System integrators who equip warehouses need a low robot vehicle that drives under a storage rack, lifts it and carries it to a picking station. They buy it ready to run and sell it as part of their installations, so it must suit their racks, floor codes and chargers as they are.

Racks are 1.25 m square, with 1,150 mm clear between the legs and an underside 310 mm above the floor. Aisles are narrow: the robot must turn on the spot under a raised rack while the rack keeps its heading. A code lies on the floor at every grid point and another under the middle of each rack. The robot reads both when centred.

The hall is dry, dusty and fenced. Gate interlocks report by safe radio. The floor is level, without ramps or steps. Service staff must reach the battery and electronics without lifting gear.

The maker is a mid-sized builder of industrial vehicles with machining, fabrication and assembly shops. Regular suppliers cover castings, forgings, extrusions, plastics, rubber, gears, printing, electronics and coatings.

| Target | Value |
|---|---|
| Volume | 200 a year |
| Payload | 500 kg; one proof lift of 750 kg |
| Rack's centre of mass | up to 1 m high, 100 mm off centre |
| Gap when driving under | at least 20 mm |
| Rack feet off the floor | at least 25 mm |
| Width, for service doors | at most 750 mm |
| Mass | at most 200 kg |
| Travel speed | at least 1.2 m/s |
| Lifting time | at most 10 s |
| Quarter turn, rack held still | at most 3 s |
| Stop from full speed, laden, one drive fault | within 2 m |
| Floor flatness | 5 mm under a 2 m straightedge |
| Supply | 48 V, 30 A chargers; 7 h of mixed duty |
| Safety | ISO 3691-4, stop functions PL d |
| Build cost | about EUR 14,000 |

The designer's answer:

## What the rack dictates

The rack's underside is at 310 mm. With 60 mm of stroke, the load face moves from 284 to 344 mm. That leaves 26 mm to drive under and raises the feet by 34 mm.

Turning between the legs calls for a round plan centred on the turning axis. The service doors then cut two flats into it. Wheels, lift and turntable share one vertical axis, and both codes lie on that axis, so the middle must stay open for cameras.

I take 170 kg for the robot, hence 670 kg laden. The lift raises the rack and about 58 kg of its own parts: 558 × 9.81 = 5.5 kN. A load 100 mm off centre adds 500 × 9.81 × 0.1 = 490 N m of tilt.

## Four choices

| Question | Chosen | Rejected, and why |
|---|---|---|
| What carries the weight? | Four castors, with two sprung drive wheels | Weight on the drive wheels: 670 × 9.81 / 2 = 3.3 kN each, above the 3 kN of an 80-frame flange reducer |
| How to lift? | Three ball screws round the axis | Scissor: at 10 degrees it needs 5.5 / tan 10° = 31 kN sideways. One central screw blocks the cameras and leaves the tilt to its guides |
| Where does the table's motor sit? | On the rising carrier | On the chassis, the pinion would overhang by 60 mm more. At rated torque its 20 mm shaft would see about 225 MPa, against 77 |
| How to make the large covers? | Vacuum forming | Injection moulding would need three large moulds, for front shell, rear shell and deck, each for only 200 pieces a year: too dear for the cost aim |

## Keeping grip when the load changes

Each drive wheel sits on an arm pivoted 125 mm behind the axle. A 620 N spring 100 mm behind the pivot gives 620 × 100 / 125 = 496 N at the wheel. The arm's weight brings that to about 600 N, laden or empty. Both wheels together press with less than the robot's weight, so at rest the empty robot stays on its castors.

The pivot lies at axle height, so in forward travel braking presses the wheels down by 90/125 = 0.72 of its force and driving relieves them by as much. At a friction of 0.5 the pair brakes with 600 / (1 − 0.36) = 940 N, but drives with only 600 / 1.36 = 440 N. Gathering speed at 0.4 m/s² takes 268 N, and rolling drag at 2 per cent another 131 N. The margin is thin; this robot needs the level floor. In a 5 mm hollow the spring loses 88 N and the pair drives with only 530 / 1.36 = 390 N, too little: the robot must gather speed at 0.3 m/s² instead, which takes 332 N with the drag.

The arm swings 4.5 degrees each way, 9.8 mm at the axle, between rubber buffers.

In a forward stop, with the castors trailing inward and the load 100 mm forward, it would tip at 9.81 × (500 × 0.19 + 170 × 0.29) / (500 × 1 + 170 × 0.15) = 2.7 m/s². The drive wheels push up with 1,200 N plus 0.72 of the braking force, so the rear castors leave the floor sooner, at about 1.6. The controlled stop is therefore 1.2 m/s².

## Lifting round a line of sight

The screws stand at 120 degrees on a 96 mm radius. At rest, with the rated load off centre, one carries up to 5.2 kN and another may be pulled upward by 1.6 kN. A forward stop adds to the tilt and can bring the front screw to about 8.6 kN. Double-row angular contact bearings take both directions.

A hollow 60-tooth sun gear ties three 36-tooth screw gears together. It runs round a closed tube through which the lower camera reads the floor. The upper camera looks through a window in the table.

Two 30 mm posts take side forces and the table's torque. Ball screws run back under load, so the motor's brake holds the rack: 5,500 × 0.005 / (2π × 30) = 0.15 N m of its 1.3.

The lift base must be flat and level, but milling a welded frame almost a metre long is dear. The base is levelled on three set screws in a 2 mm epoxy bed instead.

## Turning the rack against the body

A 210-tooth ring gear turns on a sealed four-point bearing of 300 x 340 mm. A column joins it to the table. When the body turns one way, the table turns the other.

No cable enters anything that turns endlessly. The table motor's two cables hang in a loop of 60 mm radius between carrier and chassis, which rolls as the lift moves. Most cables between front and rear run in side ducts; those of the wheel arms have slack.

| Axis | Needed | Motor and reducer | Result |
|---|---|---|---|
| Each wheel | 399 N / 2 × 0.09 m = 18 N m | 400 W, 20:1 | 1.27 × 20 × 0.92 = 23 N m; 1.4 m/s |
| Lift | 5.5 kN; 7.9 kN at proof load | 200 W, 20:1, then 24:36 teeth | 18.8 kN available, limited to 10 rated and 15 peak; 8.3 mm/s |
| Table | 130 kg m² × 1 rad/s² = 130 N m | 400 W, 40:1, then 24:210 teeth | 388 N m; 51 degrees/s |

## Materials and processes at 200 a year

| Pieces | Material | Process and what it asks |
|---|---|---|
| Base plate, arm plates | S355 | Laser cut and welded; bores finished after welding |
| Ribs, pockets, lugs | S235 | Sawn bar and flat blanks; threads drilled in jigs after welding |
| Lift base and carrier | S235 | Cut plate; all seats machined in one set-up |
| Gears | 42CrMo4 | Turned and hobbed; one module throughout |
| Lift posts | 42CrMo4 | Turned, then ground where the bushes run |
| Column | S235 and S355 | Rolled strip welded to two flanges, faced afterwards |
| Table, bearing hub | 6061-T6 | Routed plate, turned tube; aluminium saves mass |
| Shells, deck | ABS, 3 mm | Vacuum formed and routed; one tool serves front and rear shells |
| Fascias, arch trims, hub caps | ABS | Injection moulded; identical pairs make 400 a year |
| Lenses, scanner duct, cable saddles, gear guard | Resin, PA12 | Printed; no tools |

Motors, reducers, drive wheels, castors, ball screws, bearings, battery and safety devices are bought.

## Stopping inside the fence

Two stop buttons, two bumpers and a front laser scanner feed a PL d controller. From 1.4 m/s a controlled stop takes about 1.1 m. If the motors fail, spring brakes worn by a tenth give 2 × 1.17 × 20 / 0.09 = 520 N, or 0.78 m/s². That is 1.3 m of braking after about 0.46 m of delay.

The scanner sits behind a narrow window and covers a rack's width only from about 0.5 m ahead of the rack. With a gate open, movements it can't protect must be held to 0.04 m/s, a limit that isn't in the model yet. The gates report by safe radio and CAN; without their message a gate counts as open.

## Building it and opening it again

The bare chassis gets its castors, posts and bumpers first, then both wheel arms. The lift is built on a bench and lowered into the wet epoxy. Carrier, servo drives, deck, electronics tray and battery follow, then the shells, column and table.

For service, each shell slides out from under the deck after four screws and two plugs. The electronics tray then comes forward after two more screws. With the table raised and turned across, and the strap off, the 12 kg battery is lifted by two handles and drawn out to the rear. Grease nipples are reached through the table's window.

## Check against the brief

| Target | Verdict |
|---|---|
| 200 a year | The processes suit it; shop hours per robot must be worked out |
| 500 kg and 750 kg proof | Lift drive sufficient: 7.9 kN at proof load against 10 rated; frame to be tested (ribs estimated at 65 MPa under the centred rated load), once off-centre load, proof load and weld fatigue are calculated |
| High, off-centre load | To be tested; calculated tipping limit is above the 1.2 m/s² stop |
| Gap; feet raised | Gap met: 26 mm against 20, or 21 with 5 mm of floor error. Feet: 34 mm against 25, or 29 with the same floor error, less sag and tilt under the off-centre load, still to be calculated |
| Turning between legs | Met: 1,010 mm circle in 1,150 mm |
| Width | Met: 676 mm against 750 |
| Mass | About 170 kg estimated; to be weighed |
| Speed | 1.4 m/s by gearing; laden run to be tested |
| Lifting time | Met: 60 / 8.3 = 7.2 s plus short ramps, against 10 |
| Quarter turn | 1.8 s plus 0.9 s of ramps at 1 rad/s² = 2.7 s against 3; wheel grip to be tested |
| Stop with a drive fault | 1.7 m calculated; to be tested |
| Floor flatness | Wheel travel met, 9.8 mm against 5; grip missed in a 5 mm hollow at 0.4 m/s², to be tested at 0.3 |
| Codes | Two cameras on the axis; reading to be tested |
| Chargers; 7 h | Contacts take 48 V, 30 A; the battery's maker must confirm charging at 30 / 24 = 1.25 C, and the buyer the contacts' height of 132 mm; 1.15 kWh allows 165 W on average, to be tested |
| Dry, dusty hall | Lift and table bearings are sealed; castors, ball screws and open ring gear to be tested |
| Service access | Electronics tray met, without lifting gear; to be tested for the servo drives, which lie under the deck, and for the battery of a flat robot, as it needs a raised table: a portable charger at the rear contacts wakes the robot. If the battery has failed, the table comes off by hand after twelve screws: 0.5 m² × 12.7 mm × 2,700 kg/m³ = 17 kg, about 18 with its pad |
| ISO 3691-4, PL d | To be assessed on the complete system |
| Cost | Not costed, which must be done before release; formed covers, shared tools and the epoxy bed serve it |

The weak spots are the thin driving grip, the scanner's narrow view and the ring gear, which is open outside its mesh. The last two tie the robot to its fenced zone. At the mesh with the pinion the fence is not enough, as staff stand beside it when the table is turned for service: a fixed guard on the carrier closes it off, over and under the ring gear, and leaves 2 mm to the ring's teeth. Two screws hold it, and the deck's opening leaves it 4 mm to sink through.

design.py (build123d, millimetres) builds the pieces and their assembly, and ends with product, the parts list, where each made piece names the folder of its shop programs. Its other words: bodies: what moves as one, the first standing still; joins: how the copies of a body hold; joints: a tree, each at 0 in the pose drawn; stops: copies that meet at the end of a range; couples: gears, screws, belts and cables; rolls: how it runs on the floor; springs: their two ends; cables: drawn only; order: each copy with the way it comes from, and how far; show: about six seconds of the product at work; along: threaded on before the wire is fixed; carries: the load of its use; yearly: how many are made in a year; spec: the ratings, loads, sizes and flows of such a product; turn: leaves its place by turning; drives: what moves each axis; tools: tool points with their payload. Part 1 of 5:

FILE: design.py
"""Under-rack lifting AGV for 500 kg: two sprung drive wheels, four castors, a lift on three ball screws and a geared turntable.

The front is at -y, the left wheel at +x."""

import collections
import functools
import math

from build123d import *


# Stock sheet and plate
T2, T3, T5, T6, T8, T10, T13, T16 = 1.9, 3.04, 4.76, 6.35, 7.94, 9.53, 12.7, 15.88

# Metric screws: pitch, clearance hole, and the heads of ISO 4762, ISO 7380 and ISO 10642
PITCH = {3: 0.5, 4: 0.7, 5: 0.8, 6: 1, 8: 1.25, 10: 1.5}
CLEAR = {3: 3.4, 4: 4.5, 5: 5.5, 6: 6.6, 8: 9}
CAP_HEAD = {3: 5.5, 4: 7, 5: 8.5, 6: 10, 8: 13}
BUTTON_HEAD = {3: 5.7, 4: 7.6, 5: 9.5, 6: 10.5, 8: 14}
SUNK_HEAD = 2.24  # times the thread's diameter
LEAD_IN = 0.5
EDGE_BREAK = 0.4  # on the cut edges of table and base plate
SLIP = 0.03  # comes off a spigot
PRESS = 0.04  # interference of a pressed seat; the sun gear's bearing has half of it
JOURNAL_PRESS = 0.012  # k5, in a ball screw's bearing
NIP = 0.1  # gap under a cap that clamps a bearing's ring
SPOT = 0.5  # depth of a milled seat in raw plate
LEAD_HOLE, LEAD_SLEEVE_D, LEAD_SLEEVE_BORE, LEAD_SLEEVE_L = 8, 8.6, 4.2, 15  # a rubber sleeve guards and grips a lead where it passes through steel
DOWEL_D, DOWEL_L = 6, 16
DOWEL_TIGHT, DOWEL_EASY = 5.98, 6.03  # reamed
DOWEL_FREE = 6.2  # drilled, for a pin that only clocks its piece and must leave room for an error of pitch
NIPPLE_AF, NIPPLE_THREAD, NIPPLE_BORE = 7, 5.5, 2.5  # DIN 71412 A, M6
ELBOW_AF, ELBOW_H, ELBOW_Z, EXTENSION_L, EXTENSION_THREAD = 9, 12.5, 8, 12, 7.5  # DIN 71412 C, M6, on an extension

# Shaft ends with keys to DIN 6885 A: the key's width and length, the depth of its seat and of the hub's keyway
ShaftEnd = collections.namedtuple("ShaftEnd", "d length key_w key_l seat way")
TABLE_END, SCREW_END, DRIVE_END = ShaftEnd(20, 42, 6, 40, 3.5, 2.8), ShaftEnd(20, 21, 6, 18, 3.5, 2.8), ShaftEnd(16, 21, 5, 16, 3, 2.3)
END_THREAD, WASHER_D, PENNY_D, PENNY_T = 18, 40, 25, 1.5

# Flanged composite bushes to ISO 3547, lined with PTFE, which run dry
Bush = collections.namedtuple("Bush", "bore outside length flange wall")
PIVOT_BUSH, GUIDE_BUSH = Bush(20, 23, 16.5, 30, 1.5), Bush(30, 34, 16, 42, 2)

# Shells: a circle about the lift axis, cut by two flats
BODY_R, BODY_HALF, BODY_CORNER = 489, 322, 60
SHELL_FOOT, SHELL_TOP, SHELL_ROUND, SHELL_END = 55, 177, 12, 87
WALL, DRAFT = 3, 2
WALL_BLEND, BLEND_SUNK = WALL / 2, 0.02  # radius in the inside corners of mouldings, and how far one that meets another runs out in the wall
LEAN = math.tan(math.radians(DRAFT))
SWELL, SWELL_TOP, SWELL_CORNER = 3, 76, 55  # the low swelling at each corner
FACET_START, FACET_FOOT, FACET_END, FACET_DEPTH = 181, 65, 100, 6  # the facet beside each arch
RECESS_DEPTH, RECESS_HALF, RECESS_TOP = 6, 272, 138
NOTCH_Z, NOTCH_LOW, NOTCH_HIGH = 92, 60, 101  # the nose under the window
BROW_SLOPE, NOSE_SLOPE, END_SLOPE = 19, 26, 40
WINDOW_W, WINDOW_H, WINDOW_Z, WINDOW_Y, WINDOW_R, WINDOW_BEVEL = 92, 40, 132, 478, 1, 30
BAY_IN, BAY_OUT, BAY_TOP, BAY_R, BAY_BACK = 110, 224, 133, 6, 385  # openings behind the fascia
HATCH_R, HATCH_HALF, HATCH_CORNER, HATCH_REAR_R = 426, 274, 30, 256  # openings under the deck
LIGHT_START, LIGHT_END, LIGHT_TOP, LIGHT_PROUD, LIGHT_BACK, LIGHT_LAP = 185, 283, 80, 3, 4, 8
LED_L, LED_H, LED_T, LED_Y = 110, 12, 6, 262

# Fascias; the rear one is like the front one
FASCIA_PROUD, FASCIA_GAP, FASCIA_CORNER, FASCIA_EDGE, MOULD_DRAFT = 3, 1, 8, 2.5, 0.6
FASCIA_HOLE, BOSS_D, PILOT_D, PILOT_DEPTH = 2.6, 4.4, 1.7, 9.8  # for 2.2 mm screws, from the shell's inside
FASCIA_SCREWS = [(side * angle, z) for angle, z in ((10, 73), (31, 75), (31, 118)) for side in (1, -1)]  # angle from the front and height
STOP_ANGLE, STOP_Z, STOP_FLOOR, STOP_DEPTH, WELL_FLARE, WELL_LIP = 21.3, 94.5, 47, 22, 22.5, 3
STOP_HOLE = 22.5  # IEC 60947-5-1 panel hole
LEGEND_D, LEGEND_T = 45, 1
PANEL_ANGLE, PANEL_Z, PANEL_W, PANEL_H, PANEL_T, PANEL_DEPTH = -19.5, 97, 88, 58, 6, 9  # a display in front, the main switch at the rear
PANEL_HOLE_W, PANEL_HOLE_H, PANEL_SCREWS = 48, 36, 72

# Wheel arch trims and bumpers
ARCH_R, ARCH_IN, ARCH_FACE, ARCH_BACK, ARCH_RIM, ARCH_START, ARCH_HOOD, ARCH_GAP = 120, 97, 325, 322, 313.5, 270, 140, 0.6
ARCH_LUG_X, ARCH_LUG_Y, ARCH_LUG, INSERT_D, INSERT_DEPTH = 311, 97, 10.5, 5, 10.5
ARCH_SHUT_OFF, ARCH_LAND = 4, 0.8  # the legs' ends lean where the mould's halves shut, and the hood's edge is blunt
BUMPER_FOOT, BUMPER_RIB, BUMPER_T, BUMPER_END = 18, 12, 18, 315  # the shells pass 1 mm over it
BUMPER_RAIL = 5  # the hollow rubber in front of it switches after 2 mm and gives 8 mm more
BUMPER_SCREWS, BUMPER_LEAD, BUMPER_Z = (-30, -10, 10, 30), 21, 40  # angles from the front

# Welded chassis. Its ribs butt and are welded to each other, and stand on four castors. Only the skirt can be seen
FLOOR_GAP = 20
BASE_TOP = FLOOR_GAP + T6
BASE_R, BASE_HALF, BASE_CORNER = 487, 320, 58
SKIRT_T, SKIRT_H, SKIRT_END = 4, 28, 116
WHEEL_BAY_X, WHEEL_BAY_HALF, WHEEL_BAY_CORNER = 259, 82, 2
RIB_W, RIB_H, RIB_X, RIB_L = 16, 25, 136, 904
RIB_TOP, RIB_OUT = BASE_TOP + RIB_H, RIB_X + RIB_W / 2
FRONT_RIB_Y, PIVOT_Y, REAR_RIB_Y = -145, 125, 255.5
CROSS_RIB_L, SIDE_RIB_L = 2 * RIB_X - RIB_W, BASE_HALF - SKIRT_T - RIB_OUT
EYE_Y = 440  # four threads for DIN 580 M8 eye bolts, to hoist or tow it with the shells off; in use the front two hold the tray
CASTOR_Y, CASTOR_H, CASTOR_D, CASTOR_W, CASTOR_TRAIL, CASTOR_HOLE = 315, 100, 80, 51, 25, 146
CASTOR_PLATE, CASTOR_BOLTS = (100, 80, 4), (80, 60)
POCKET_W, POCKET_L, POCKET_INSIDE = 160, 96, CASTOR_HOLE + 1
POCKET_TOP = CASTOR_H + T10
CASTOR_X = RIB_OUT + T6 + POCKET_INSIDE / 2
POST_AF, POST_CHAMFER, POST_THREAD, POST_L = 12, 1, 14, SHELL_TOP - WALL - BASE_TOP
FRONT_POSTS = [(side * x, y) for x, y in ((298, -200), (235, -398)) for side in (1, -1)]  # outside the deck's rim
REAR_POSTS = [(-x, -y) for x, y in FRONT_POSTS]
BACKSTOP_W, BACKSTOP_TOP, BACKSTOP_ANGLE, BACKSTOP_GAP = 20, 60, 19, 1.5  # behind each fascia's lower edge

# Deck. It stands on six posts of its own, clear of the shells, so that these slide out from under it.
DECK_R, DECK_HALF, DECK_CORNER, DECK_KNEE, DECK_BEVEL, DECK_DRAFT, DECK_EDGE = 446, 290, 28, 199, 18, 3, 6
DECK_TOP, DECK_FOOT = SHELL_TOP + RIB_H + T13, SHELL_TOP + 2
DECK_REAR, DECK_REAR_CORNER = 262, 60  # it ends short of the battery
DECK_HOLE_R, DECK_LOBE_X, DECK_LOBE_Y, DECK_NOTCH_W, DECK_NOTCH_TOP = 217, 46, 35, 104, 194
DECK_POSTS = [(side * x, y) for x, y in ((158, -377), (260, -232), (190, 145)) for side in (1, -1)]
DECK_POST_L = DECK_TOP - WALL - BASE_TOP

# Drive wheels; z runs outward from the reducer's face
WHEEL_D, WHEEL_W, TRACK, AXLE_FACE = 180, 54, 580, 252
AXLE_Z = WHEEL_D / 2
WHEEL_IN = TRACK / 2 - WHEEL_W / 2 - AXLE_FACE
WHEEL_OUT = WHEEL_IN + WHEEL_W
TYRE_EDGE, TYRE_CROWN = 4, 0.6
RIM_D, RIM_BORE, WEB_Z, WEB_T, HUB_SPIGOT, HUB_BOLTS = 164, 150, 26, 8, 25, 40
WEB_HOLE_D, WEB_HOLE_R = 22, 55
CAP_D, CAP_H, CAP_DISH_D, CAP_DISH, CAP_SCREW_R, CAP_POST_D, CAP_SINK, CAP_BLEND = 154, 5, 128, 3, 32, 11, 2.5, 4
REFLECTOR_L, REFLECTOR_W, REFLECTOR_T, REFLECTOR_R, REFLECTOR_ANGLE = 32, 12, 2, 47, 226

# Suspension. The castors carry the load. Each drive wheel runs on a leading arm, whose spring presses it down with 600 N, the arm's weight included.
# Braking adds 0.72 of its force to that: at a friction of 0.5 both wheels brake with 940 N, wherever the load stands, and drive with 440 N.
# With the rack's centre of mass 1 m up and 100 mm off the axis, the robot would tip at 2.7 m/s2.
ROCK, MOTOR_TILT = 4.5, 10  # 4.5 degrees each way follow 10 mm of unevenness
BEAM_X, BEAM_TOP, BEAM_END, CHEEK_HALF, CHEEK_FOOT, BEAM_ARCH = AXLE_FACE + T10 / 2, 137, 200, 45, 42, 58
TOE_Y, HEEL_Y, BUFFER_D, BUFFER_H, BUFFER_STUD = -100, 225, 25, 15, 6
SPRING_WIRE, SPRING_D, SPRING_COILS, SPRING_FREE, SPRING_FITTED = 5, 38, 8, 105, 77  # 22 N/mm, 620 N; it stands round the heel's buffer
SPRING_BORE, SPRING_TOP = SPRING_D - 2 * SPRING_WIRE, BASE_TOP + SPRING_FITTED
PLUNGER_FLANGE, PLUNGER_PILOT, PLUNGER_STEM, PLUNGER_SOCKET, PLUNGER_DEPTH = 4, 12, 20, 10.5, 12
HEEL_W, HEEL_L, PRELOAD_M, PRELOAD_L, PRELOAD_AF, PRELOAD_HEAD, LOCK_NUT_H = 32, 80, 10, 60, 16, 6.4, 5
PIVOT_BOSS_D, PIVOT_BOSS_L, PIVOT_FLOAT, WELD_FIT = 40, 56, 0.4, 0.2
SHIM_D, SHIM_T = 28, 2  # DIN 988; 1 to 3 thick, picked to suit the welded fork and leave the float
LUG_R, LUG_FOOT, LUG_INSIDE = 24, 56, PIVOT_BOSS_L + 2 * (PIVOT_BUSH.wall + SHIM_T) + PIVOT_FLOAT
PIN_D, PIN_L, PIN_HEAD_D, PIN_HEAD_T, PIN_PCD = PIVOT_BUSH.bore - SLIP, 88, 42, 5, 32

# Right-angle reducers and 60-frame servos
CASE_W, CASE_H, CASE_PILOT, CASE_PCD, CASE_REACH, SHAFT_SHOULDER = 80, 76, 60, 90, 92, 4.5
LIFT_CASE_W, LIFT_CASE_H, LIFT_CASE_PILOT, LIFT_CASE_PCD, LIFT_CASE_REACH = 60, 62, 50, 70, 70
SERVO_W, SERVO_PILOT, SERVO_PCD, SERVO_SHAFT, SERVO_FLANGE = 60, 50, 70, 14, 8
STACK_400, STACK_200, BRAKE_L, ENCODER_L, PLUG_L, PLUG_OFF, SIDE_PLUG_OFF = 76, 52, 30, 22, 10, 13, 10
WHEEL_RATIO, GEAR_RATIO, LIFT_RATIO, MOTOR_RPM = 20, 40, 20, 3000

# Lift. Three ball screws stand evenly round its axis and take the load with its tilting moment; two posts take side forces and the table's torque.
# A hollow sun gear ties the screws together, in a greased case that the ribs, the base plate and the lift base close. One tooth sets a screw by 0.14 mm.
STROKE, OVERRUN = 60, 2
BED_T = 2  # the frame is too large for the mill, so the lift base lies on a bed of epoxy
LIFT_BASE_Z = RIB_TOP + BED_T
LIFT_BASE_TOP = LIFT_BASE_Z + T13
SEAT_Z = LIFT_BASE_TOP - SPOT
LIFT_BASE_HALF, LIFT_BASE_FRONT, LIFT_BASE_REAR = 148, FRONT_RIB_Y - RIB_W / 2, PIVOT_Y + RIB_W / 2
LIFT_BOLT_X, LIFT_BOLT_YS, LIFT_DOWEL_Y = 55, (-110, 15, 90), -50
LEVELLERS, LEVELLER_L = [(RIB_X, 115), (-RIB_X, 115), (-32, FRONT_RIB_Y)], 16
MODULE, BACKLASH = 2, 0.1
LIFT_TEETH, SUN_TEETH, DRIVE_TEETH, LIFT_FACE, LIFT_HUB_H, LIFT_HUB_D, DRIVE_HUB_D = 36, 60, 24, 14, 8, 32, 28
SCREW_R, LIFT_DRIVE_Y = MODULE * (SUN_TEETH + LIFT_TEETH) / 2, MODULE * (SUN_TEETH + DRIVE_TEETH) / 2
SCREW_ANGLES, GEAR_NIPPLE_ANGLE = (270, 30, 150), 210
SCREW_D, SCREW_LEAD, SCREW_TOP = 32, 5, 242  # DIN 69051 32 x 5
NUT_D, NUT_L, NUT_FLANGE, NUT_FLATS, NUT_FT, NUT_PCD, NUT_ROOM, NUT_PORT = 50, 52, 80, 62, 12, 65, 0.5, 8  # DIN 69051 flange: six plain holes for M8, and an M6 grease port in its rim
JOURNAL_D, BEARING_OD, BEARING_B = 25, 52, 20.6  # 3205
HOUSING_D, HOUSING_FLANGE, HOUSING_PCD, HOUSING_LIP, HOUSING_LIP_H = 62, 86, 74, 45, 7
BEARING_Z = LIFT_BASE_Z + HOUSING_LIP_H
SCREW_Z, SUN_Z = BEARING_Z + BEARING_B, BEARING_Z - LIFT_HUB_H - LIFT_FACE
SUN_ID, SUN_OD, SUN_B, SUN_LIP, SUN_SHOULDER = 80, 100, 10, 95, 85  # 61816
CARRIER_TOP = 209
CARRIER_Z = CARRIER_TOP - T16
NUT_PLATE_T = 12.4
NUT_Z = CARRIER_Z + SPOT - NUT_PLATE_T
CARRIER_R, CARRIER_CORNER = 151, 12
CARRIER_EAR = [(-130, -60), (-174, -116), (-174, -218), (-146, -257), (-54, -257), (-10, -130)]
CABLE_EAR = [(60, -128), (180, -128), (180, -100), (120, -60)]
WELL_R, SLOT_END, SLOT_W, SLOT_CORNER = 60, 102, 34, 6  # room of the cameras with their plugs, and of the limit sensors
GUIDE_PLACES = [(86, -62), (-86, -62)]
GUIDE_PLAY, GUIDE_FOOT_D, GUIDE_SPIGOT_D, GUIDE_SPIGOT_L, GUIDE_FLANGE, GUIDE_FT, GUIDE_PCD = 0.1, 44, 24, 10, 72, 10, 58
GUIDE_SHOULDER, GUIDE_TOP = CARRIER_Z - GUIDE_BUSH.wall - STROKE - OVERRUN, CARRIER_TOP + OVERRUN

# The floor camera looks through a closed tube, which is also the sun gear's axle; its pane is screwed on from below
TUBE_FOOT, TUBE_FOOT_D, TUBE_COLLAR_D, TUBE_COLLAR_TOP, TUBE_SEAT_D, TUBE_NECK_D = 24, 92, 106, 35, 56, 43
TUBE_BORE, TUBE_MOUTH, TUBE_FLARE = 38, 72, (32, 61)
PANE_T, PANE_PCD, PANE_THREAD, GASKET_T, GASKET_SQUEEZED = 2, 82, 6, 6, 4  # the gasket is closed-cell NBR sponge
FLOOR_HOLE_D = TUBE_FOOT_D + 1

# Turntable. A guard closes off the mesh of ring gear and pinion. Elsewhere the ring gear is open; the robot works in a fenced area.
RING_TEETH, PINION_TEETH, RING_Z, RING_TOP = 210, 24, 217, 240
PINION_ANGLE = 143 * 360 / RING_TEETH
PINION_R = MODULE * (RING_TEETH + PINION_TEETH) / 2
PINION_X, PINION_Y = PINION_R * math.cos(math.radians(PINION_ANGLE)), PINION_R * math.sin(math.radians(PINION_ANGLE))
PINION_Z, PINION_FACE, PINION_HUB_D = CARRIER_Z + SHAFT_SHOULDER, 24, 34
GUARD_GAP, GUARD_REACH, GUARD_SCREWS, GUARD_FOOT = 2, 34, 76, 14
GUARD_R, GUARD_FLOOR, GUARD_ROOF = MODULE * (PINION_TEETH + 2) / 2 + GUARD_GAP + WALL, RING_Z - GUARD_GAP, RING_Z + PINION_FACE - 0.5 + T8 + GUARD_GAP
SLEW_ID, SLEW_OD, SLEW_B, SLEW_BALL, SLEW_BALLS = 300, 340, 20, 10, 48  # four-point bearing
SLEW_TOP = RING_TOP + 2  # the outer ring stands proud of the gear, and centres the column
SLEW_Z, SLEW_SEAT = SLEW_TOP - SLEW_B, SLEW_OD - PRESS
SLEW_INNER_LIP, SLEW_OUTER_LIP, HUB_BORE, HUB_PCD, HUB_SCREWS, CLAMP_GAP = 312, 328, 256, 278, 8, 0.3
COLUMN_D, COLUMN_FOOT_D, COLUMN_FOOT_T, COLUMN_HEAD_T, COLUMN_TOP = 410, 414, 7, 12, 328
COLUMN_FOOT_TOP = RING_TOP + COLUMN_FOOT_T
SEAM_H, SEAM_ANGLE = 1.5, 22  # the open seam between the shell's welded feet
COLUMN_PCD, COLUMN_SCREWS, COLUMN_HEAD_BORE, COLUMN_ACCESS = 372, 12, 340, 15
TABLE_R, TABLE_HALF, TABLE_CORNER, TABLE_BEVEL = 450, 312, 70, 8
TABLE_TOP = COLUMN_TOP + T13
PAD_T, PAD_MARGIN, PAD_HOLE_R = 3, 10, 215
TABLE_HOLE_D, TABLE_WINDOW_D, TABLE_WINDOW_PCD = 130, 154, 142  # the lift is greased through it
HOME_X, HOME_Y, HOME_SHELF, HOME_GAP, HOME_L = -162, -184, 298, 2, 50
HOME_POST, HOME_POST_W, HOME_POST_L, HOME_BRACKET_W = (-166, -154), 16, HOME_SHELF - T3 - CARRIER_TOP, 22
SENSOR_D, SENSOR_HOLE, SENSOR_NUT_H = 12, 12.5, 6  # M12 x 1

# Cameras and limit sensors
BRACKET_BEND, BRACKET_W = 4, 44
CAMERA_W, CAMERA_H, CAMERA_RING, CAMERA_LENS, CAMERA_ZS, CAMERA_FOOT, CAMERA_TOP = 44, 40, 8, 20, (130, 190), 28, 208
CAMERA_SCREWS, FOOT_SCREWS, FOOT_SCREW_Y = 26, 28, 19
CAMERA_SOCKET_X, CAMERA_PLUG_OUT, CAMERA_PLUG_DOWN = 11, 20, 22
TUBE_TOP = CAMERA_ZS[0] - CAMERA_H / 2 - CAMERA_RING
LIMIT_X, LIMIT_Y, LIMIT_W, LIMIT_FOOT, LIMIT_SCREW_YS, LIMIT_L, LIMIT_GAP = 80, -12, 26, 34, (15, 27), 42, 2
LIMIT_ZS = [CARRIER_Z - STROKE, CARRIER_TOP]  # each switches as the carrier's leading edge reaches its axis; its nuts set the gap, and so the point

# Battery, charging contacts and electrics
BATTERY_W, BATTERY_L, BATTERY_H = 242, 178, 140
STRAP_W, STRAP_Y, STRAP_FOOT, STRAP_GAP, STRAP_BEND = 40, 385, 144, 1, 2
FOAM_W, FOAM_T, FOAM_SQUEEZED, FOAM_X = 25, 5, 3.3, 105  # two pads under the strap's corners clamp the battery
CONTACT_Y, CONTACT_W, CONTACT_H, CONTACT_T, CONTACT_SCREWS = 457, 88, 38, 24, 40
CONTACT_BRACKET_W, CONTACT_BRACKET_TOP, SILL_W, SILL_H, SILL_ACCESS = 70, 148, 230, 30, 14
GUSSET_X, GUSSET_FOOT, GUSSET_TIP, GUSSET_TOP = 24, 19, 8, 108
CUSHION_D, CUSHION_T, CUSHION_X, CUSHION_Z = 20, 5, 100, BASE_TOP + 15  # two on the rear rib and two on the sill stop the battery
BATTERY_Y = (REAR_RIB_Y + RIB_W / 2 + CONTACT_Y - T6) / 2
GRIP_X, GRIP_W, GRIP_L, GRIP_DEPTH = 60, 44, 100, 26  # two handles, sunk in the battery's lid
DRIVE_L, DRIVE_W, DRIVE_H, DRIVE_SCREWS = 110, 84, 26, 124
DRIVE_MOTOR_X, DRIVE_ENCODER_X, DRIVE_ROW_Y = 38, 14, -20  # two pairs of sockets in its top
DRIVE_FEED_Y, DRIVE_BUS_Y, DRIVE_SAFE_Y, DRIVE_SOCKET_Z, DRIVE_SOCKET_L = 24, -14, -30, 13, 2  # sockets in both its ends
FUSE_X, FUSE_Y, FUSE_L, FUSE_W, FUSE_H, FUSE_SCREWS = 208, 196, 56, 48, 34, 68  # open from above, once the rear shell is off
JACK_X, JACK_Y, JACK_W, JACK_H, JACK_SCREWS, JACK_D, JACK_THREAD, JACK_PLUG_L = 285, 175, 24, 30, 35, 16, 6, 40  # a hand reaches the shells' plugs with the shell 150 out
EAR_T = 3
TRAY_HALF, TRAY_REAR, TRAY_FRONT, TRAY_NOSE = 141, -268, -450, (70, -462)
TRAY_TOP = RIB_TOP + T3
STUD_Y, STUD_D, STUD_H, STUD_HEAD_D, STUD_HEAD_H, STUD_THREAD = -272, 8, 4, 13, 3.1, 9  # DIN 923 M6; the tray's rear edge slides under their heads
SHELF_L, SHELF_Y, SHELF_RISE, SHELF_POSTS = 108, -324, 60, (232, 92)
SHELF_TOP = TRAY_TOP + SHELF_RISE + T3
# Units on the tray and the shelf: centre x, centre y, length, width, height, distance between their two screws
SAFETY, CONTACTOR, CONVERTER = (70, -324, 72, 80, 45, 56), (0, -324, 44, 44, 54, 28), (-70, -324, 64, 48, 28, 48)
SCANNER, COMPUTER = (0, -432, 80, 80, 51, 60), (-58, -324, 100, 96, 38, 80)
SCANNER_HEAD_D, SCANNER_HEAD_H = 64, 42
ANTENNA_XS, ANTENNA_Z, ANTENNA_L = (-42, -18), 25, 46
BOARD_X, BOARD_W, BOARD_L, BOARD_T, BOARD_HOLES, BOARD_RISE = 56, 104, 96, 1.6, (94, 86), 9
# JST sockets on the board: x, y, series, poles, and the turn of their row. Only sockets with the same pin-out take the same plug
BOARD_SOCKETS = {
    "right bus": (-45, 26, "XH", 4, 90), "home": (-45, 9.5, "XH", 3, 90), "computer": (-45, -4.5, "PH", 3, 90), "right light": (-45, -27.5, "PH", 2, 90),
    "lower limit": (-26, 41, "XH", 3, 0), "upper limit": (-11, 41, "XH", 3, 0), "left light": (14, 41, "PH", 2, 0), "battery": (28, 41, "PH", 3, 0),
    "left bus": (45, 10, "XH", 4, 90), "safety": (45, -30, "PH", 3, 90), "supply": (-32, -41, "XH", 2, 0),
}
BOARD_SOCKET_H, BOARD_CORNER = 7, 3
BOARD_TOP = SHELF_TOP + BOARD_RISE + BOARD_T
LINER_W, LINER_H, LINER_WALL, LINER_REAR, LINER_SCREW_X, LINER_FOOT = 94, 44, 2.5, -392, 57, 3
MAIN_CABLE, POWER_CABLE, BUS_CABLE, LEAD, THIN_LEAD = 10, 8, 5, 4, 3  # the main cable has 2 x 6 mm2, supply cables 2 x 4 mm2, motor cables 3 x 2.5 mm2 and a pair
DUCT_X, DUCT_Y, DUCT_W, DUCT_H, DUCT_L, DUCT_WALL = 162, 15, 25, 60, 190, 1.2

# The table servo's two cables hang in a loop of radius 60 between a clamp on the carrier and one on the chassis; it rolls by half the lift's stroke
LOOP_X, LOOP_PITCH, LOOP_Z, LOOP_REAR, LOOP_FRONT = 166, 14, 133, -133, POCKET_L / 2 - CASTOR_Y + T6
SADDLE_W, SADDLE_H, SADDLE_T, SADDLE_GRIP = 28, 12, 11, 0.6
SADDLE_ZS = [LOOP_Z + SADDLE_H / 2 + rise for rise in ((STROKE + OVERRUN) / 2, 0)]
SADDLE_GROOVES = [(-LOOP_PITCH / 2, POWER_CABLE), (LOOP_PITCH / 2, BUS_CABLE)]
SADDLE_SCREW_X = (POWER_CABLE - BUS_CABLE) / 4

UP = (Align.CENTER, Align.CENTER, Align.MIN)
DOWN = (Align.CENTER, Align.CENTER, Align.MAX)


def ring_of(diameter, count, start=0.0):
    """The places of a bolt circle."""
    turns = [math.radians(start + 360 * k / count) for k in range(count)]
    return [(diameter / 2 * math.cos(t), diameter / 2 * math.sin(t)) for t in turns]


def corners(across, along):
    return [(i * across / 2, j * along / 2) for i in (1, -1) for j in (1, -1)]


def about(centre, places):
    return [(centre[0] + x, centre[1] + y) for x, y in places]


def both_sides(places):
    """Places on the left drive module, and the same on the right one, which is turned half round."""
    return [(side * x, side * y) for side in (1, -1) for x, y in places]


def pair(unit):
    """The two screws under a unit."""
    return [(unit[0] - unit[5] / 2, unit[1]), (unit[0] + unit[5] / 2, unit[1])]


def polar(radius, angle):
    return radius * math.cos(math.radians(angle)), radius * math.sin(math.radians(angle))


def round_screws(diameter, count, start):
    """The same bolt circle about each ball screw, turned with it."""
    return [place for angle in SCREW_ANGLES for place in about(polar(SCREW_R, angle), ring_of(diameter, count, angle + start))]


CASE_SCREWS, LIFT_CASE_SCREWS = ring_of(CASE_PCD, 4, 45), ring_of(LIFT_CASE_PCD, 4, 45)
CHEEK_SCREWS = ring_of(CASE_PCD, 4, 45 - MOTOR_TILT)
SERVO_SCREWS = ring_of(SERVO_PCD, 4, 45)
PIN_SCREWS = ring_of(PIN_PCD, 2, 90)
WHEEL_SCREWS = ring_of(HUB_BOLTS, 6)
CAP_SCREWS = ring_of(2 * CAP_SCREW_R, 4, REFLECTOR_ANGLE + 45)
CASTORS = [(side * CASTOR_X, y) for y in (-CASTOR_Y, CASTOR_Y) for side in (1, -1)]
BUFFERS = [(side * BEAM_X, y) for side in (1, -1) for y in (TOE_Y, HEEL_Y)]
HEELS = BUFFERS[1::2]
ARCH_SCREWS = both_sides([(ARCH_LUG_X, -ARCH_LUG_Y), (ARCH_LUG_X, ARCH_LUG_Y)])
LIFT_BOLTS = [(side * x, y) for side in (1, -1) for x, ys in ((RIB_X, LIFT_BOLT_YS), (LIFT_BOLT_X, (FRONT_RIB_Y, PIVOT_Y))) for y in ys]
LIFT_DOWELS = [(RIB_X, LIFT_DOWEL_Y), (-RIB_X, LIFT_DOWEL_Y)]
SCREW_PLACES = [polar(SCREW_R, angle) for angle in SCREW_ANGLES]
HOUSING_HOLES, HOUSING_SCREWS = ring_of(HOUSING_PCD, 4, 45), round_screws(HOUSING_PCD, 4, 45)
NUT_HOLES = [polar(NUT_PCD / 2, side * angle) for side in (1, -1) for angle in (45, 90, 135)]
NUT_PLATE_HOLES, NUT_SCREWS = [[place for start in (67.5, 112.5) for place in circle(NUT_PCD, 2, start)] for circle in (ring_of, round_screws)]
GEAR_NIPPLE = polar(MODULE * SUN_TEETH / 2, GEAR_NIPPLE_ANGLE)
GUIDE_HOLES = ring_of(GUIDE_PCD, 4, 45)
GUIDE_SCREWS = [place for guide in GUIDE_PLACES for place in about(guide, GUIDE_HOLES)]
PANE_SCREWS, TABLE_WINDOW_SCREWS = ring_of(PANE_PCD, 4, 45), ring_of(TABLE_WINDOW_PCD, 4, 45)
HUB_BOLT_PLACES, HUB_DOWELS = ring_of(HUB_PCD, HUB_SCREWS, 22.5), ring_of(HUB_PCD, 2)
COLUMN_BOLTS, TABLE_BOLTS = ring_of(COLUMN_PCD, COLUMN_SCREWS, 15), ring_of(COLUMN_PCD, COLUMN_SCREWS)
COLUMN_DOWELS = ring_of(COLUMN_PCD, 1)
HANGER_FEET = about((LOOP_X, LOOP_REAR + FOOT_SCREW_Y), ring_of(LOOP_PITCH, 2))
GUARD_FEET = about((PINION_X, PINION_Y), ring_of(GUARD_SCREWS, 2, PINION_ANGLE + 90))
CAMERA_FEET = [(side * FOOT_SCREWS / 2, -CAMERA_W / 2 - FOOT_SCREW_Y) for side in (1, -1)]
LIMIT_FEET = [(LIMIT_X - back, LIMIT_Y) for back in LIMIT_SCREW_YS]
JACKS = [(side * JACK_X, y) for y in (-JACK_Y, JACK_Y) for side in (1, -1)]
JACK_FEET = [place for jack in JACKS for place in about(jack, ring_of(JACK_SCREWS, 2))]
FUSE_FEET = about((FUSE_X, FUSE_Y), ring_of(FUSE_SCREWS, 2))
CONTACT_HOLES = [(side * CONTACT_SCREWS / 2, 0) for side in (1, -1)]
TRAY_SCREWS, TRAY_STUDS = [[(side * RIB_X, y) for side in (1, -1)] for y in (-EYE_Y, STUD_Y)]
SHELF_SCREWS = about((0, SHELF_Y), corners(*SHELF_POSTS))
BOARD_SCREWS = about((BOARD_X, SHELF_Y), corners(*BOARD_HOLES))
LINER_SCREWS = [(side * LINER_SCREW_X, SCANNER[1]) for side in (1, -1)]
UNIT_SCREWS = [place for unit in (SAFETY, CONTACTOR, CONVERTER, SCANNER) for place in pair(unit)]


def holes(places, diameter):
    """Upright holes right through the piece that is being built."""
    with Locations(*places):
        Cylinder(diameter / 2, 1000, mode=Mode.SUBTRACT)


def seats(places, diameter, z, way=1, lead_in=LEAD_IN):
    """Through bores with a lead-in in the face at z; way is -1 for an underside."""
    holes(places, diameter)
    with Locations(*[Location((x, y, z), (0 if way > 0 else 180, 0, 0)) for x, y in places]):
        Cone(diameter / 2 - 1, diameter / 2 + lead_in, 1 + lead_in, align=DOWN, mode=Mode.SUBTRACT)


def spot_faces(places, diameter, z):
    """Milled seats in the face at z, with room round a flange of that diameter."""
    with Locations(*[(x, y, z) for x, y in places]):
        Cylinder(diameter / 2 + 0.5, 2 * SPOT, mode=Mode.SUBTRACT)


def sunk_holes(places, size, z, way=1):
    """Holes for ISO 10642 screws whose heads lie in the face at z; way is -1 for an underside."""
    holes(places, CLEAR[size])
    with Locations(*[Location((x, y, z), (0 if way > 0 else 180, 0, 0)) for x, y in places]):
        Cone(size / 2, SUNK_HEAD * size / 2, (SUNK_HEAD - 1) * size / 2, align=DOWN, mode=Mode.SUBTRACT)


def tapped(places, size, depth):
    """Blind threads along -z of each place, with the tap drill three pitches deeper."""
    with Locations(*places):
        Cylinder(size / 2, depth, align=DOWN, mode=Mode.SUBTRACT)
        Cylinder(round(size - PITCH[size] + 0.01, 1) / 2, depth + 3 * PITCH[size], align=DOWN, mode=Mode.SUBTRACT)


def half_section(points):
    """The half section of a turned piece, from (diameter, z) corners."""
    with BuildSketch(Plane.XZ) as section:
        Polygon(*[(d / 2, z) for d, z in points], align=None)
    return section.sketch


def plan(radius, half, corner):
    """The outline that body, chassis and table share: a circle with two flats."""
    with BuildSketch() as outline:
        Circle(radius)
        Rectangle(2 * half, 3 * radius, mode=Mode.INTERSECT)
        fillet([v for v in outline.vertices() if abs(v.X) > half - 0.01], corner)
    return outline.sketch


def facing(angle, radius, z):
    """A seat on the round front, at that angle from straight ahead; its z points outward."""
    return Rot(0, 0, angle) * Location(Plane((0, -radius, z), (1, 0, 0), (0, -1, 0)))


def flipped(x, y, z):
    return Location((x, y, z), (180, 0, 0))


def tube(outside, bore, length):
    with BuildPart() as piece:
        Cylinder(outside / 2, length, align=UP)
        holes([(0, 0)], bore)
    return piece.part


# ---------------------------------------------------------------- Covers


def front_radius(z):
    return BODY_R - (z - SHELL_FOOT) * LEAN


def side_x(z):
    return BODY_HALF - (z - SHELL_FOOT) * LEAN


def drafted(inset, bottom, top):
    """The drafted body, inset from the shells' outside."""
    d = inset + (bottom - SHELL_FOOT) * LEAN
    with BuildPart() as body:
        extrude(Pos(0, 0, bottom) * plan(BODY_R - d, BODY_HALF - d, BODY_CORNER - d), top - bottom, taper=DRAFT)
    return body.part


def recess_wall(x, z, toward, slope, inset):
    """A sloping wall of the fascia's recess that starts on its floor at x, z; its normal leans toward (dx, dz)."""
    radius = front_radius(z) - RECESS_DEPTH
    foot = Vector(x, -math.sqrt(radius**2 - x**2), z)
    outward = Vector(foot.X / radius, foot.Y / radius, LEAN).normalized()
    across = Vector(toward[0], 0, toward[1])
    across = (across - outward * across.dot(outward)).normalized()
    normal = outward * math.cos(math.radians(slope)) + across * math.sin(math.radians(slope))
    return Plane(foot - normal * inset, z_dir=normal)


def slope_line(z, slope, inset, rises):
    """(diameter, z) on a wall of the recess that overhangs from height z."""
    k = math.tan(math.radians(slope - DRAFT))
    radius = front_radius(z) - RECESS_DEPTH - inset * math.hypot(1, k)
    return [(2 * (radius + k * rise), z + rise) for rise in rises]


def fascia_recess(inset, bottom):
    with BuildPart() as nose:
        low, high = slope_line(NOTCH_Z, NOSE_SLOPE, inset, (-20, 120))
        revolve(Rot(0, 0, -120) * half_section([(600, low[1]), low, high, (600, high[1])]), Axis.Z, 60)
        for side in (1, -1):
            toward = (side * (RECESS_TOP - NOTCH_Z), NOTCH_LOW - NOTCH_HIGH)
            split(bisect_by=recess_wall(side * (NOTCH_LOW + NOTCH_HIGH) / 2, (NOTCH_Z + RECESS_TOP) / 2, toward, NOSE_SLOPE, inset), keep=Keep.BOTTOM)
    with BuildPart() as recess:
        knee, brow = slope_line(RECESS_TOP, BROW_SLOPE, inset, (inset * math.tan(math.radians(BROW_SLOPE / 2)), 50))
        floor = (2 * (front_radius(bottom) - RECESS_DEPTH - inset), bottom)
        revolve(Rot(0, 0, -130) * half_section([floor, (1100, bottom), (1100, brow[1]), brow, knee]), Axis.Z, 80)
        for side in (1, -1):
            split(bisect_by=recess_wall(side * RECESS_HALF, STOP_Z, (-side, 0), END_SLOPE, inset), keep=Keep.TOP)
        add(nose.part, mode=Mode.SUBTRACT)
    return recess.part


@functools.cache
def shell_body(inset, bottom, end):
    """The front half of the body as one solid, up to y = end; with an inset it is the room inside, and the forming tool."""
    with BuildPart() as body:
        add(drafted(inset, bottom, SHELL_TOP - inset))
        fillet(body.edges().group_by(Axis.Z)[-1], SHELL_ROUND - inset)
        top = SWELL_TOP - 0.4 * inset
        low, high = [inset + (z - SHELL_FOOT) * LEAN for z in (bottom, top)]
        extrude(Pos(0, 0, bottom) * plan(BODY_R + SWELL - low, BODY_HALF - 1 - low, SWELL_CORNER - low), top - bottom, taper=DRAFT)
        extrude(Pos(0, 0, top) * plan(BODY_R + SWELL - high, BODY_HALF - 1 - high, SWELL_CORNER - high), 2 * SWELL, taper=45)
        split(bisect_by=Plane.XZ.offset(-end))
        add(fascia_recess(inset, bottom - 1), mode=Mode.SUBTRACT)
        for side in (1, -1):
            start = Vector(side * side_x(SHELL_TOP), -FACET_START, SHELL_TOP)
            foot = Vector(side * side_x(FACET_FOOT), -ARCH_R, FACET_FOOT)
            deep = Vector(side * (side_x(SHELL_TOP) - FACET_DEPTH), -FACET_END, SHELL_TOP)
            normal = (foot - start).cross(deep - start).normalized() * side
            split(bisect_by=Plane(start - normal * inset, z_dir=normal), keep=Keep.BOTTOM)
    return body.part


def shell_bays():
    """The two openings behind a fascia, as x and z."""
    with BuildSketch() as bays:
        with Locations(*[(side * (BAY_IN + BAY_OUT) / 2, BAY_TOP) for side in (1, -1)]):
            RectangleRounded(BAY_OUT - BAY_IN, 100, BAY_R, align=(Align.CENTER, Align.MAX))
    return bays.sketch


@functools.cache
def trimmed_shell():
    """What front and rear shell share: one forming tool, the arches, the window, the bays and the holes for four flush screws."""
    with BuildPart() as shell:
        add(shell_body(0, SHELL_FOOT, -SHELL_END))
        add(shell_body(WALL, SHELL_FOOT - 5, 5 - SHELL_END), mode=Mode.SUBTRACT)
        with Locations((0, 0, AXLE_Z)):
            Cylinder(ARCH_R + ARCH_GAP, 3 * BODY_HALF, rotation=(0, 90, 0), mode=Mode.SUBTRACT)
        with BuildSketch(Plane.XZ.offset(WINDOW_Y)):
            with Locations((0, WINDOW_Z)):
                RectangleRounded(WINDOW_W, WINDOW_H, WINDOW_R)
        extrude(amount=14, taper=-WINDOW_BEVEL, mode=Mode.SUBTRACT)
        extrude(Plane.XZ.offset(BAY_BACK) * shell_bays(), 120, mode=Mode.SUBTRACT)
        with Locations(*[facing(angle, front_radius(z) - RECESS_DEPTH, z) for angle, z in FASCIA_SCREWS]):
            Cylinder(FASCIA_HOLE / 2, 4 * WALL, mode=Mode.SUBTRACT)
        sunk_holes(FRONT_POSTS, 4, SHELL_TOP)
    return shell.part


def make_front_shell():
    with BuildPart() as shell:
        add(trimmed_shell())
        extrude(Pos(0, 0, SHELL_TOP) * plan(HATCH_R, HATCH_HALF, HATCH_CORNER), 2 * WALL, both=True, mode=Mode.SUBTRACT)
    return shell.part


def make_rear_shell():
    """Built like the front shell, and turned half round on the robot."""
    with BuildPart() as shell:
        add(trimmed_shell())
        holes([(0, 0)], 2 * HATCH_REAR_R)
        with Locations(*[(side * (LIGHT_END + 50), -LIGHT_START, LIGHT_TOP) for side in (1, -1)]):
            Box(100, 300, 50, align=(Align.CENTER, Align.MAX, Align.MAX), mode=Mode.SUBTRACT)
    return shell.part


def make_left_lens():
    """The status light round the rear left corner; its flange is bonded inside the shell."""
    with BuildPart() as flange:
        add(drafted(WALL, SHELL_FOOT, LIGHT_TOP + LIGHT_LAP))
    with BuildPart() as lens:
        add(drafted(-LIGHT_PROUD, SHELL_FOOT, LIGHT_TOP - ARCH_GAP))
        chamfer(lens.edges().group_by(Axis.Z)[-1], LIGHT_PROUD - 0.5)
        add(flange.part)
        add(drafted(WALL + LIGHT_BACK, SHELL_FOOT - 1, SHELL_TOP), mode=Mode.SUBTRACT)
        with Locations((LIGHT_END + ARCH_GAP, LIGHT_START + ARCH_GAP, 0)):
            Box(100, 300, SHELL_TOP, align=Align.MIN, mode=Mode.INTERSECT)
    return lens.part


def make_right_lens():
    with BuildPart() as lens:
        add(make_left_lens())
        mirror(about=Plane.YZ, mode=Mode.REPLACE)
    return lens.part


def fascia_band(inset, back):
    """What lies between two cones, one inset from the fascia's face and one behind it."""
    face, rear = [[(2 * (front_radius(z) + d), z) for z in (0, SHELL_TOP)] for d in (FASCIA_PROUD - inset, -back)]
    with BuildPart() as band:
        revolve(Rot(0, 0, -135) * half_section(face + rear[::-1]), Axis.Z, 90)
    return band.part


def fascia_slab(inset, back):
    """The fascia's plate, inset from its face and its outline."""
    half, top, low = RECESS_HALF - FASCIA_GAP - 1, RECESS_TOP - FASCIA_GAP, NOTCH_Z - FASCIA_GAP
    with BuildSketch() as outline:
        right = [(half, SHELL_FOOT), (half, top), (NOTCH_HIGH + 1, top), (NOTCH_LOW + 1, low)]
        Polygon(*right, *[(-x, z) for x, z in right[::-1]], align=None)
        fillet(outline.vertices().filter_by_position(Axis.Y, low - 1, top + 1), FASCIA_CORNER)
        if inset:
            offset(amount=-inset)
    with BuildPart() as slab:
        add(fascia_band(inset, back))
        extrude(Plane.XZ.offset(BAY_BACK) * outline.sketch, 120, taper=MOULD_DRAFT, mode=Mode.INTERSECT)
    return slab.part


STOP_SEAT = facing(STOP_ANGLE, front_radius(STOP_Z) + FASCIA_PROUD - STOP_DEPTH, STOP_Z)
PANEL_SEAT = facing(PANEL_ANGLE, front_radius(PANEL_Z) + FASCIA_PROUD - PANEL_DEPTH, PANEL_Z)
FASCIA_SEATS = [facing(angle, front_radius(z) - RECESS_DEPTH - WALL, z) * Rot(180 - DRAFT, 0, 0) for angle, z in FASCIA_SCREWS]


def fascia_wells(grow):
    """The sunken seats of the stop button and the panel; their walls flare enough to leave the mould straight ahead."""
    flare, deep = math.tan(math.radians(WELL_FLARE)), STOP_DEPTH + 4 + grow
    floor = STOP_FLOOR / 2 + 0.65 * grow
    with BuildPart() as wells:
        with Locations(STOP_SEAT * Pos(0, 0, -grow)):
            Cone(floor, floor + flare * deep, deep, align=UP)
        with BuildSketch(Plane(PANEL_SEAT).offset(-grow)):
            RectangleRounded(PANEL_W + 1 + 1.3 * grow, PANEL_H + 1 + 1.3 * grow, 2 + 0.65 * grow)
        extrude(amount=PANEL_DEPTH + 2 + grow, taper=-WELL_FLARE)
        floors = [face for seat in (STOP_SEAT, PANEL_SEAT) for face in wells.faces().filter_by(Plane(seat)).sort_by(seat.z_axis)[:1]]
        fillet([edge for face in floors for edge in face.edges()], WALL_BLEND + grow)
    return wells.part


def front_face(body):
    return body.faces().sort_by(SortBy.AREA)[-2:].sort_by(Axis.Y)[0]


def fascia_hollow():
    """The room behind the fascia's face, rounded along its rim and round both wells."""
    with BuildPart() as between_wells:
        add(fascia_band(WALL - BLEND_SUNK, RECESS_DEPTH + 2))
        add(fascia_wells(WALL), mode=Mode.SUBTRACT)
        fillet([edge for wire in front_face(between_wells).inner_wires() for edge in wire.edges()], WALL_BLEND)
    with BuildPart() as hollow:
        add(fascia_slab(WALL, RECESS_DEPTH + 1))
        fillet(front_face(hollow).edges(), WALL_BLEND)
        add(between_wells.part, mode=Mode.INTERSECT)
    return hollow.part


def moulded_fascia():
    with BuildPart() as wells:
        add(fascia_wells(WALL))
        add(fascia_slab(1, 2 * STOP_DEPTH), mode=Mode.INTERSECT)
    with BuildPart() as bosses:
        for seat in FASCIA_SEATS:
            middle = (seat * Pos(0, 0, -WALL - 2.5)).position
            with BuildSketch(Plane.XZ.offset(-middle.Y - 15)):
                with Locations((middle.X, middle.Z)):
                    SlotOverall(BOSS_D + abs(middle.X) / 50 + 2, BOSS_D)
            extrude(amount=30, taper=-MOULD_DRAFT)
        add(fascia_slab(1, RECESS_DEPTH), mode=Mode.INTERSECT)
    with BuildPart() as fascia:
        add(fascia_slab(0, RECESS_DEPTH))
        fillet(front_face(fascia).edges(), FASCIA_EDGE)
        add(fascia_hollow(), mode=Mode.SUBTRACT)
        add([wells.part, bosses.part])
        add(fascia_wells(0), mode=Mode.SUBTRACT)
        fillet(front_face(fascia).inner_wires().sort_by(Axis.X)[-1].edges(), WELL_LIP)
        with BuildSketch(Plane.XZ.offset(-PANEL_SEAT.position.Y)):
            with Locations((PANEL_SEAT.position.X, PANEL_Z)):
                RectangleRounded(PANEL_HOLE_W, PANEL_HOLE_H, 2)
        extrude(amount=20, both=True, mode=Mode.SUBTRACT)
    return fascia.part


PANEL_HOLES = [PANEL_SEAT * Pos(side * PANEL_SCREWS / 2, 0, 0) for side in (1, -1)]


def make_fascia():
    with BuildPart() as fascia:
        add(moulded_fascia())
        for places, diameter in (([STOP_SEAT], STOP_HOLE), (PANEL_HOLES, CLEAR[3])):
            with Locations(*places):
                Cylinder(diameter / 2, 4 * WALL, mode=Mode.SUBTRACT)
        with Locations(*FASCIA_SEATS):
            Cylinder(PILOT_D / 2, PILOT_DEPTH, align=DOWN, mode=Mode.SUBTRACT)
    return fascia.part


def deck_plan(inset):
    with BuildSketch() as outline:
        add(plan(DECK_R - inset, DECK_HALF - inset, DECK_CORNER - inset))
        Rectangle(3 * DECK_R, DECK_R + 1, align=(Align.CENTER, Align.MIN), mode=Mode.SUBTRACT)
        Circle(DECK_HALF - inset)
        with Locations((0, DECK_REAR - inset)):
            Rectangle(3 * DECK_R, DECK_R, align=(Align.CENTER, Align.MIN), mode=Mode.SUBTRACT)
        fillet(outline.vertices().group_by(Axis.Y)[-1], DECK_REAR_CORNER - inset)
    return outline.sketch


def deck_body(inset, bottom):
    """The deck as one solid; with an inset it is the room inside, and the forming tool."""
    lean, rise = math.tan(math.radians(DECK_DRAFT)), DECK_TOP - DECK_KNEE
    knee = DECK_KNEE - 0.47 * inset
    with BuildPart() as deck:
        extrude(Pos(0, 0, bottom) * deck_plan(inset + (bottom - SHELL_TOP) * lean), knee - bottom, taper=DECK_DRAFT)
        extrude(Pos(0, 0, knee) * deck_plan(inset + (knee - SHELL_TOP) * lean), DECK_TOP - inset - knee, taper=math.degrees(math.atan2(DECK_BEVEL, rise)))
        fillet([edge for edge in deck.edges() if edge.bounding_box().size.Z < 0.01 and edge.center().Z > knee - 1], DECK_EDGE - inset)
    return deck.part


def deck_opening():
    """Room for the ring gear, the pinion's guard and the home sensor to sink through."""
    with BuildSketch() as opening:
        Circle(DECK_HOLE_R)
        Polygon((PINION_X + DECK_LOBE_X, -150), (-150, -100), (HOME_X - 16, -100), (HOME_X - 16, HOME_Y - 20), (PINION_X - 20, PINION_Y - DECK_LOBE_Y), (PINION_X + DECK_LOBE_X, PINION_Y - DECK_LOBE_Y), align=None)
        fillet([v for v in opening.vertices() if v.Y < 0 and v.X < 0], 10)
    return opening.sketch


def make_deck():
    with BuildPart() as deck:
        add(deck_body(0, DECK_FOOT))
        add(deck_body(WALL, SHELL_TOP - 1), mode=Mode.SUBTRACT)
        extrude(deck_opening(), 2 * DECK_TOP, mode=Mode.SUBTRACT)
        with Locations((0, 0, DECK_NOTCH_TOP)):  # over the wheels, under the arch trims
            Box(3 * DECK_HALF, DECK_NOTCH_W, 50, align=DOWN, mode=Mode.SUBTRACT)
        sunk_holes(DECK_POSTS, 4, DECK_TOP)
    return deck.part


def arch_body(inset, face, bevel):
    """The arch as one drafted solid, from the deck out to x = face: a disc on a straight block."""
    slope, leg = math.tan(math.radians(MOULD_DRAFT)), math.sqrt(ARCH_R**2 - (AXLE_Z - SHELL_FOOT) ** 2)

    def side(half):
        low, high = [half - inset + (ARCH_RIM - x) * slope for x in (ARCH_START, face - bevel)]
        return [(ARCH_START, low), (face - bevel, high), (face, high - bevel)]

    with BuildPart() as arch:
        with BuildSketch(Plane.XY.offset(AXLE_Z)):
            Polygon((ARCH_START, 0), (face, 0), *side(ARCH_R)[::-1], align=None)
        revolve(axis=Axis((0, 0, AXLE_Z), (1, 0, 0)))
        with BuildSketch(Plane.XY.offset(-ARCH_R / 2)):
            Polygon(*[(x, -y) for x, y in side(leg)], *side(leg)[::-1], align=None)
        extrude(amount=AXLE_Z + ARCH_R / 2)
        split(bisect_by=Plane.XY)
    return arch.part

def arch_back():
    """What lies behind and below the trim: the deck's side, the room of the arm's pivot, the base plate."""
    knee_x, knee_z = DECK_HALF + ARCH_GAP - (DECK_KNEE - SHELL_TOP) * math.tan(math.radians(DECK_DRAFT)), DECK_KNEE + 0.3
    run, slope = DECK_BEVEL / (DECK_TOP - DECK_KNEE), math.tan(math.radians(MOULD_DRAFT))
    foot, lean = BASE_TOP - (ARCH_BACK - BASE_HALF) * slope, math.tan(math.radians(ARCH_SHUT_OFF))
    reach = ARCH_R + (ARCH_RIM - knee_x) * slope - ARCH_LAND
    with BuildPart() as tongue:  # the hood's end, which lies over the deck's bevel
        with BuildSketch(Plane.XY.offset(SHELL_TOP)):
            with Locations((knee_x + run * (knee_z - AXLE_Z), 0)):
                Ellipse(run * reach, reach)
        extrude(amount=ARCH_R)
        split(bisect_by=Plane((knee_x, 0, knee_z), z_dir=(1, 0, run)))
    with BuildPart() as back:
        with BuildSketch(Plane.XZ):
            Polygon((ARCH_RIM, -20), (ARCH_RIM, ARCH_HOOD), (DECK_HALF + ARCH_GAP + 1.5, ARCH_HOOD + 8), (knee_x, knee_z), (knee_x, 250), (240, 250), (240, -20), align=None)
            Polygon((ARCH_FACE, -20), *[(x, foot + (ARCH_BACK - x) * lean) for x in (ARCH_FACE, 300)], (300, -20), align=None)
        extrude(amount=ARCH_R + 40, both=True)
        add(tongue.part, mode=Mode.SUBTRACT)
    return back.part


ARCH_FLOOR = Plane((BASE_HALF, 0, BASE_TOP), z_dir=(math.tan(math.radians(MOULD_DRAFT)), 0, 1))


def arch_cores(below):
    """The hole for an M4 heat-set insert in each foot, and the pocket beside it."""
    with BuildPart() as cores:
        with Locations(*[(x, y, BASE_TOP - below) for x, y in ARCH_SCREWS[:2]]):
            Cylinder(INSERT_D / 2, INSERT_DEPTH + below, align=UP)
        with BuildSketch(Plane.XY.offset(BASE_TOP + INSERT_DEPTH)):
            with Locations(*[(ARCH_BACK - 3.4, y) for x, y in ARCH_SCREWS[:2]]):
                RectangleRounded(5.6, 5.2, 1)
        extrude(amount=-INSERT_DEPTH - below, taper=-1)
    return cores.part


def make_arch_trim():
    """The ring round a wheel, with a hood that runs in to the deck and two feet on the base plate."""
    with BuildPart() as lugs:
        with BuildSketch(Plane.YZ.offset(ARCH_BACK + 0.5)):
            with Locations(*[(side * ARCH_LUG_Y, BASE_TOP + 4) for side in (1, -1)]):
                RectangleRounded(ARCH_LUG, 18, 2)
        extrude(amount=ARCH_LUG_X - ARCH_LUG / 2 - ARCH_BACK - 0.5, taper=MOULD_DRAFT)
        split(bisect_by=ARCH_FLOOR)
    with BuildPart() as trim:
        add(arch_body(0, ARCH_FACE, 2))
        add(arch_body(WALL, ARCH_BACK, 0.5), mode=Mode.SUBTRACT)
        with Locations(Location((ARCH_FACE, 0, AXLE_Z), (0, 90, 0))):
            Cylinder(ARCH_IN, 2 * WALL, align=DOWN, mode=Mode.SUBTRACT)
            Cone(ARCH_IN, ARCH_IN + 4, 2, align=DOWN, mode=Mode.SUBTRACT)
        add(arch_back(), mode=Mode.SUBTRACT)
        add(lugs.part)
        add(arch_cores(1), mode=Mode.SUBTRACT)
    return trim.part


def make_bumper():
    """A ribbed safety edge on its aluminium rail, bent to the skirt."""
    with BuildPart() as bumper:
        for k in range(3):
            with BuildPart(mode=Mode.PRIVATE) as rib:
                extrude(Pos(0, 0, BUMPER_FOOT + k * BUMPER_RIB) * plan(BASE_R + BUMPER_T, BASE_HALF + BUMPER_T, BASE_CORNER + BUMPER_T), BUMPER_RIB)
                fillet(rib.edges().filter_by(Axis.Z, reverse=True), 4.5)
            add(rib.part)
        extrude(plan(BASE_R, BASE_HALF, BASE_CORNER), SHELL_TOP, mode=Mode.SUBTRACT)
        split(bisect_by=Plane.XZ.offset(BUMPER_END))
        with Locations(*[facing(angle, BASE_R, BUMPER_Z) for angle in BUMPER_SCREWS]):
            Cylinder(2.5, 2 * BUMPER_RAIL, mode=Mode.SUBTRACT)
    return bumper.part


CAP_BACK, CAP_TOP = WHEEL_OUT + 0.4, WHEEL_OUT + CAP_H
CAP_FLOOR = CAP_TOP - CAP_DISH


def make_hub_cap():
    """The dished wheel face, on four posts that reach the hub's web."""
    low, web = WHEEL_OUT - 2, WEB_Z + WEB_T
    with BuildPart() as cap:
        revolve(half_section([(0, CAP_FLOOR), (CAP_DISH_D, CAP_FLOOR), (CAP_DISH_D + 8, CAP_TOP), (CAP_D - 6, CAP_TOP), (CAP_D - 0.06, CAP_TOP - 3), (CAP_D, CAP_BACK), (RIM_BORE - 1, CAP_BACK), (RIM_BORE - 1.4, low),
                              (RIM_BORE - 5, low), (RIM_BORE - 5.6, CAP_TOP - WALL), (CAP_DISH_D + 9, CAP_TOP - WALL), (CAP_DISH_D + 1, CAP_FLOOR - WALL), (0, CAP_FLOOR - WALL)]))
        fillet(cap.edges().filter_by(GeomType.CIRCLE).group_by(Axis.Z)[-1], CAP_BLEND)
        for diameters, radius in (((CAP_DISH_D, CAP_DISH_D + 9, RIM_BORE - 5.6), WALL_BLEND), ((CAP_DISH_D + 1,), WALL_BLEND + WALL)):
            fillet([edge for edge in cap.edges().filter_by(GeomType.CIRCLE) if any(math.isclose(2 * edge.radius, d) for d in diameters)], radius)
        with Locations(*[(x, y, web) for x, y in CAP_SCREWS]):
            Cone(CAP_POST_D / 2 - 0.5, CAP_POST_D / 2, CAP_FLOOR - WALL + 0.5 - web, align=UP)
        with Locations(*[(x, y, web) for x, y in CAP_SCREWS]):
            Cone(CLEAR[4] / 2 + 0.4, CLEAR[4] / 2, CAP_FLOOR - CAP_SINK - web, align=UP, mode=Mode.SUBTRACT)
        with Locations(*[(x, y, CAP_FLOOR - CAP_SINK) for x, y in CAP_SCREWS]):
            Cone(3.8, 3.9, CAP_SINK, align=UP, mode=Mode.SUBTRACT)
        with BuildSketch(Plane(REFLECTOR_SEAT)):
            SlotOverall(REFLECTOR_L + 0.8, REFLECTOR_W + 0.8)
        extrude(amount=CAP_H, mode=Mode.SUBTRACT)
    return cap.part


REFLECTOR_SEAT = Rot(0, 0, REFLECTOR_ANGLE) * Pos(REFLECTOR_R, 0, CAP_FLOOR - 1)


def make_reflector():
    with BuildPart() as reflector:
        with BuildSketch():
            SlotOverall(REFLECTOR_L, REFLECTOR_W)
        extrude(amount=REFLECTOR_T)
        fillet(reflector.edges().group_by(Axis.Z)[-1], 0.8)
    return reflector.part


def make_slot_liner():
    """The dark duct between the front window and the scanner; it stands on the tray."""
    wide, high = LINER_W + 2 * LINER_WALL, LINER_H + 2 * LINER_WALL
    with BuildPart() as liner:
        with Locations((0, LINER_REAR, WINDOW_Z)):
            Box(wide, 100, high, align=(Align.CENTER, Align.MAX, Align.CENTER))
        add(drafted(WALL + ARCH_GAP, SHELL_FOOT, SHELL_TOP), mode=Mode.INTERSECT)
        with Locations((0, LINER_REAR - LINER_WALL, WINDOW_Z)):
            Box(LINER_W, 100, LINER_H, align=(Align.CENTER, Align.MAX, Align.CENTER), mode=Mode.SUBTRACT)
        with Locations((0, SCANNER[1], WINDOW_Z)):
            Cylinder(SCANNER_HEAD_D / 2 + 1, high, align=DOWN, mode=Mode.SUBTRACT)
        for side in (1, -1):
            with Locations((side * (wide - LINER_WALL) / 2, SCANNER[1], TRAY_TOP)):
                Box(LINER_WALL, 44, WINDOW_Z - TRAY_TOP, align=UP)
            with Locations((side * (LINER_SCREW_X - 1), SCANNER[1], TRAY_TOP)):
                Box(16, 44, LINER_FOOT, align=UP)
        holes(LINER_SCREWS, CLEAR[3])
    return liner.part
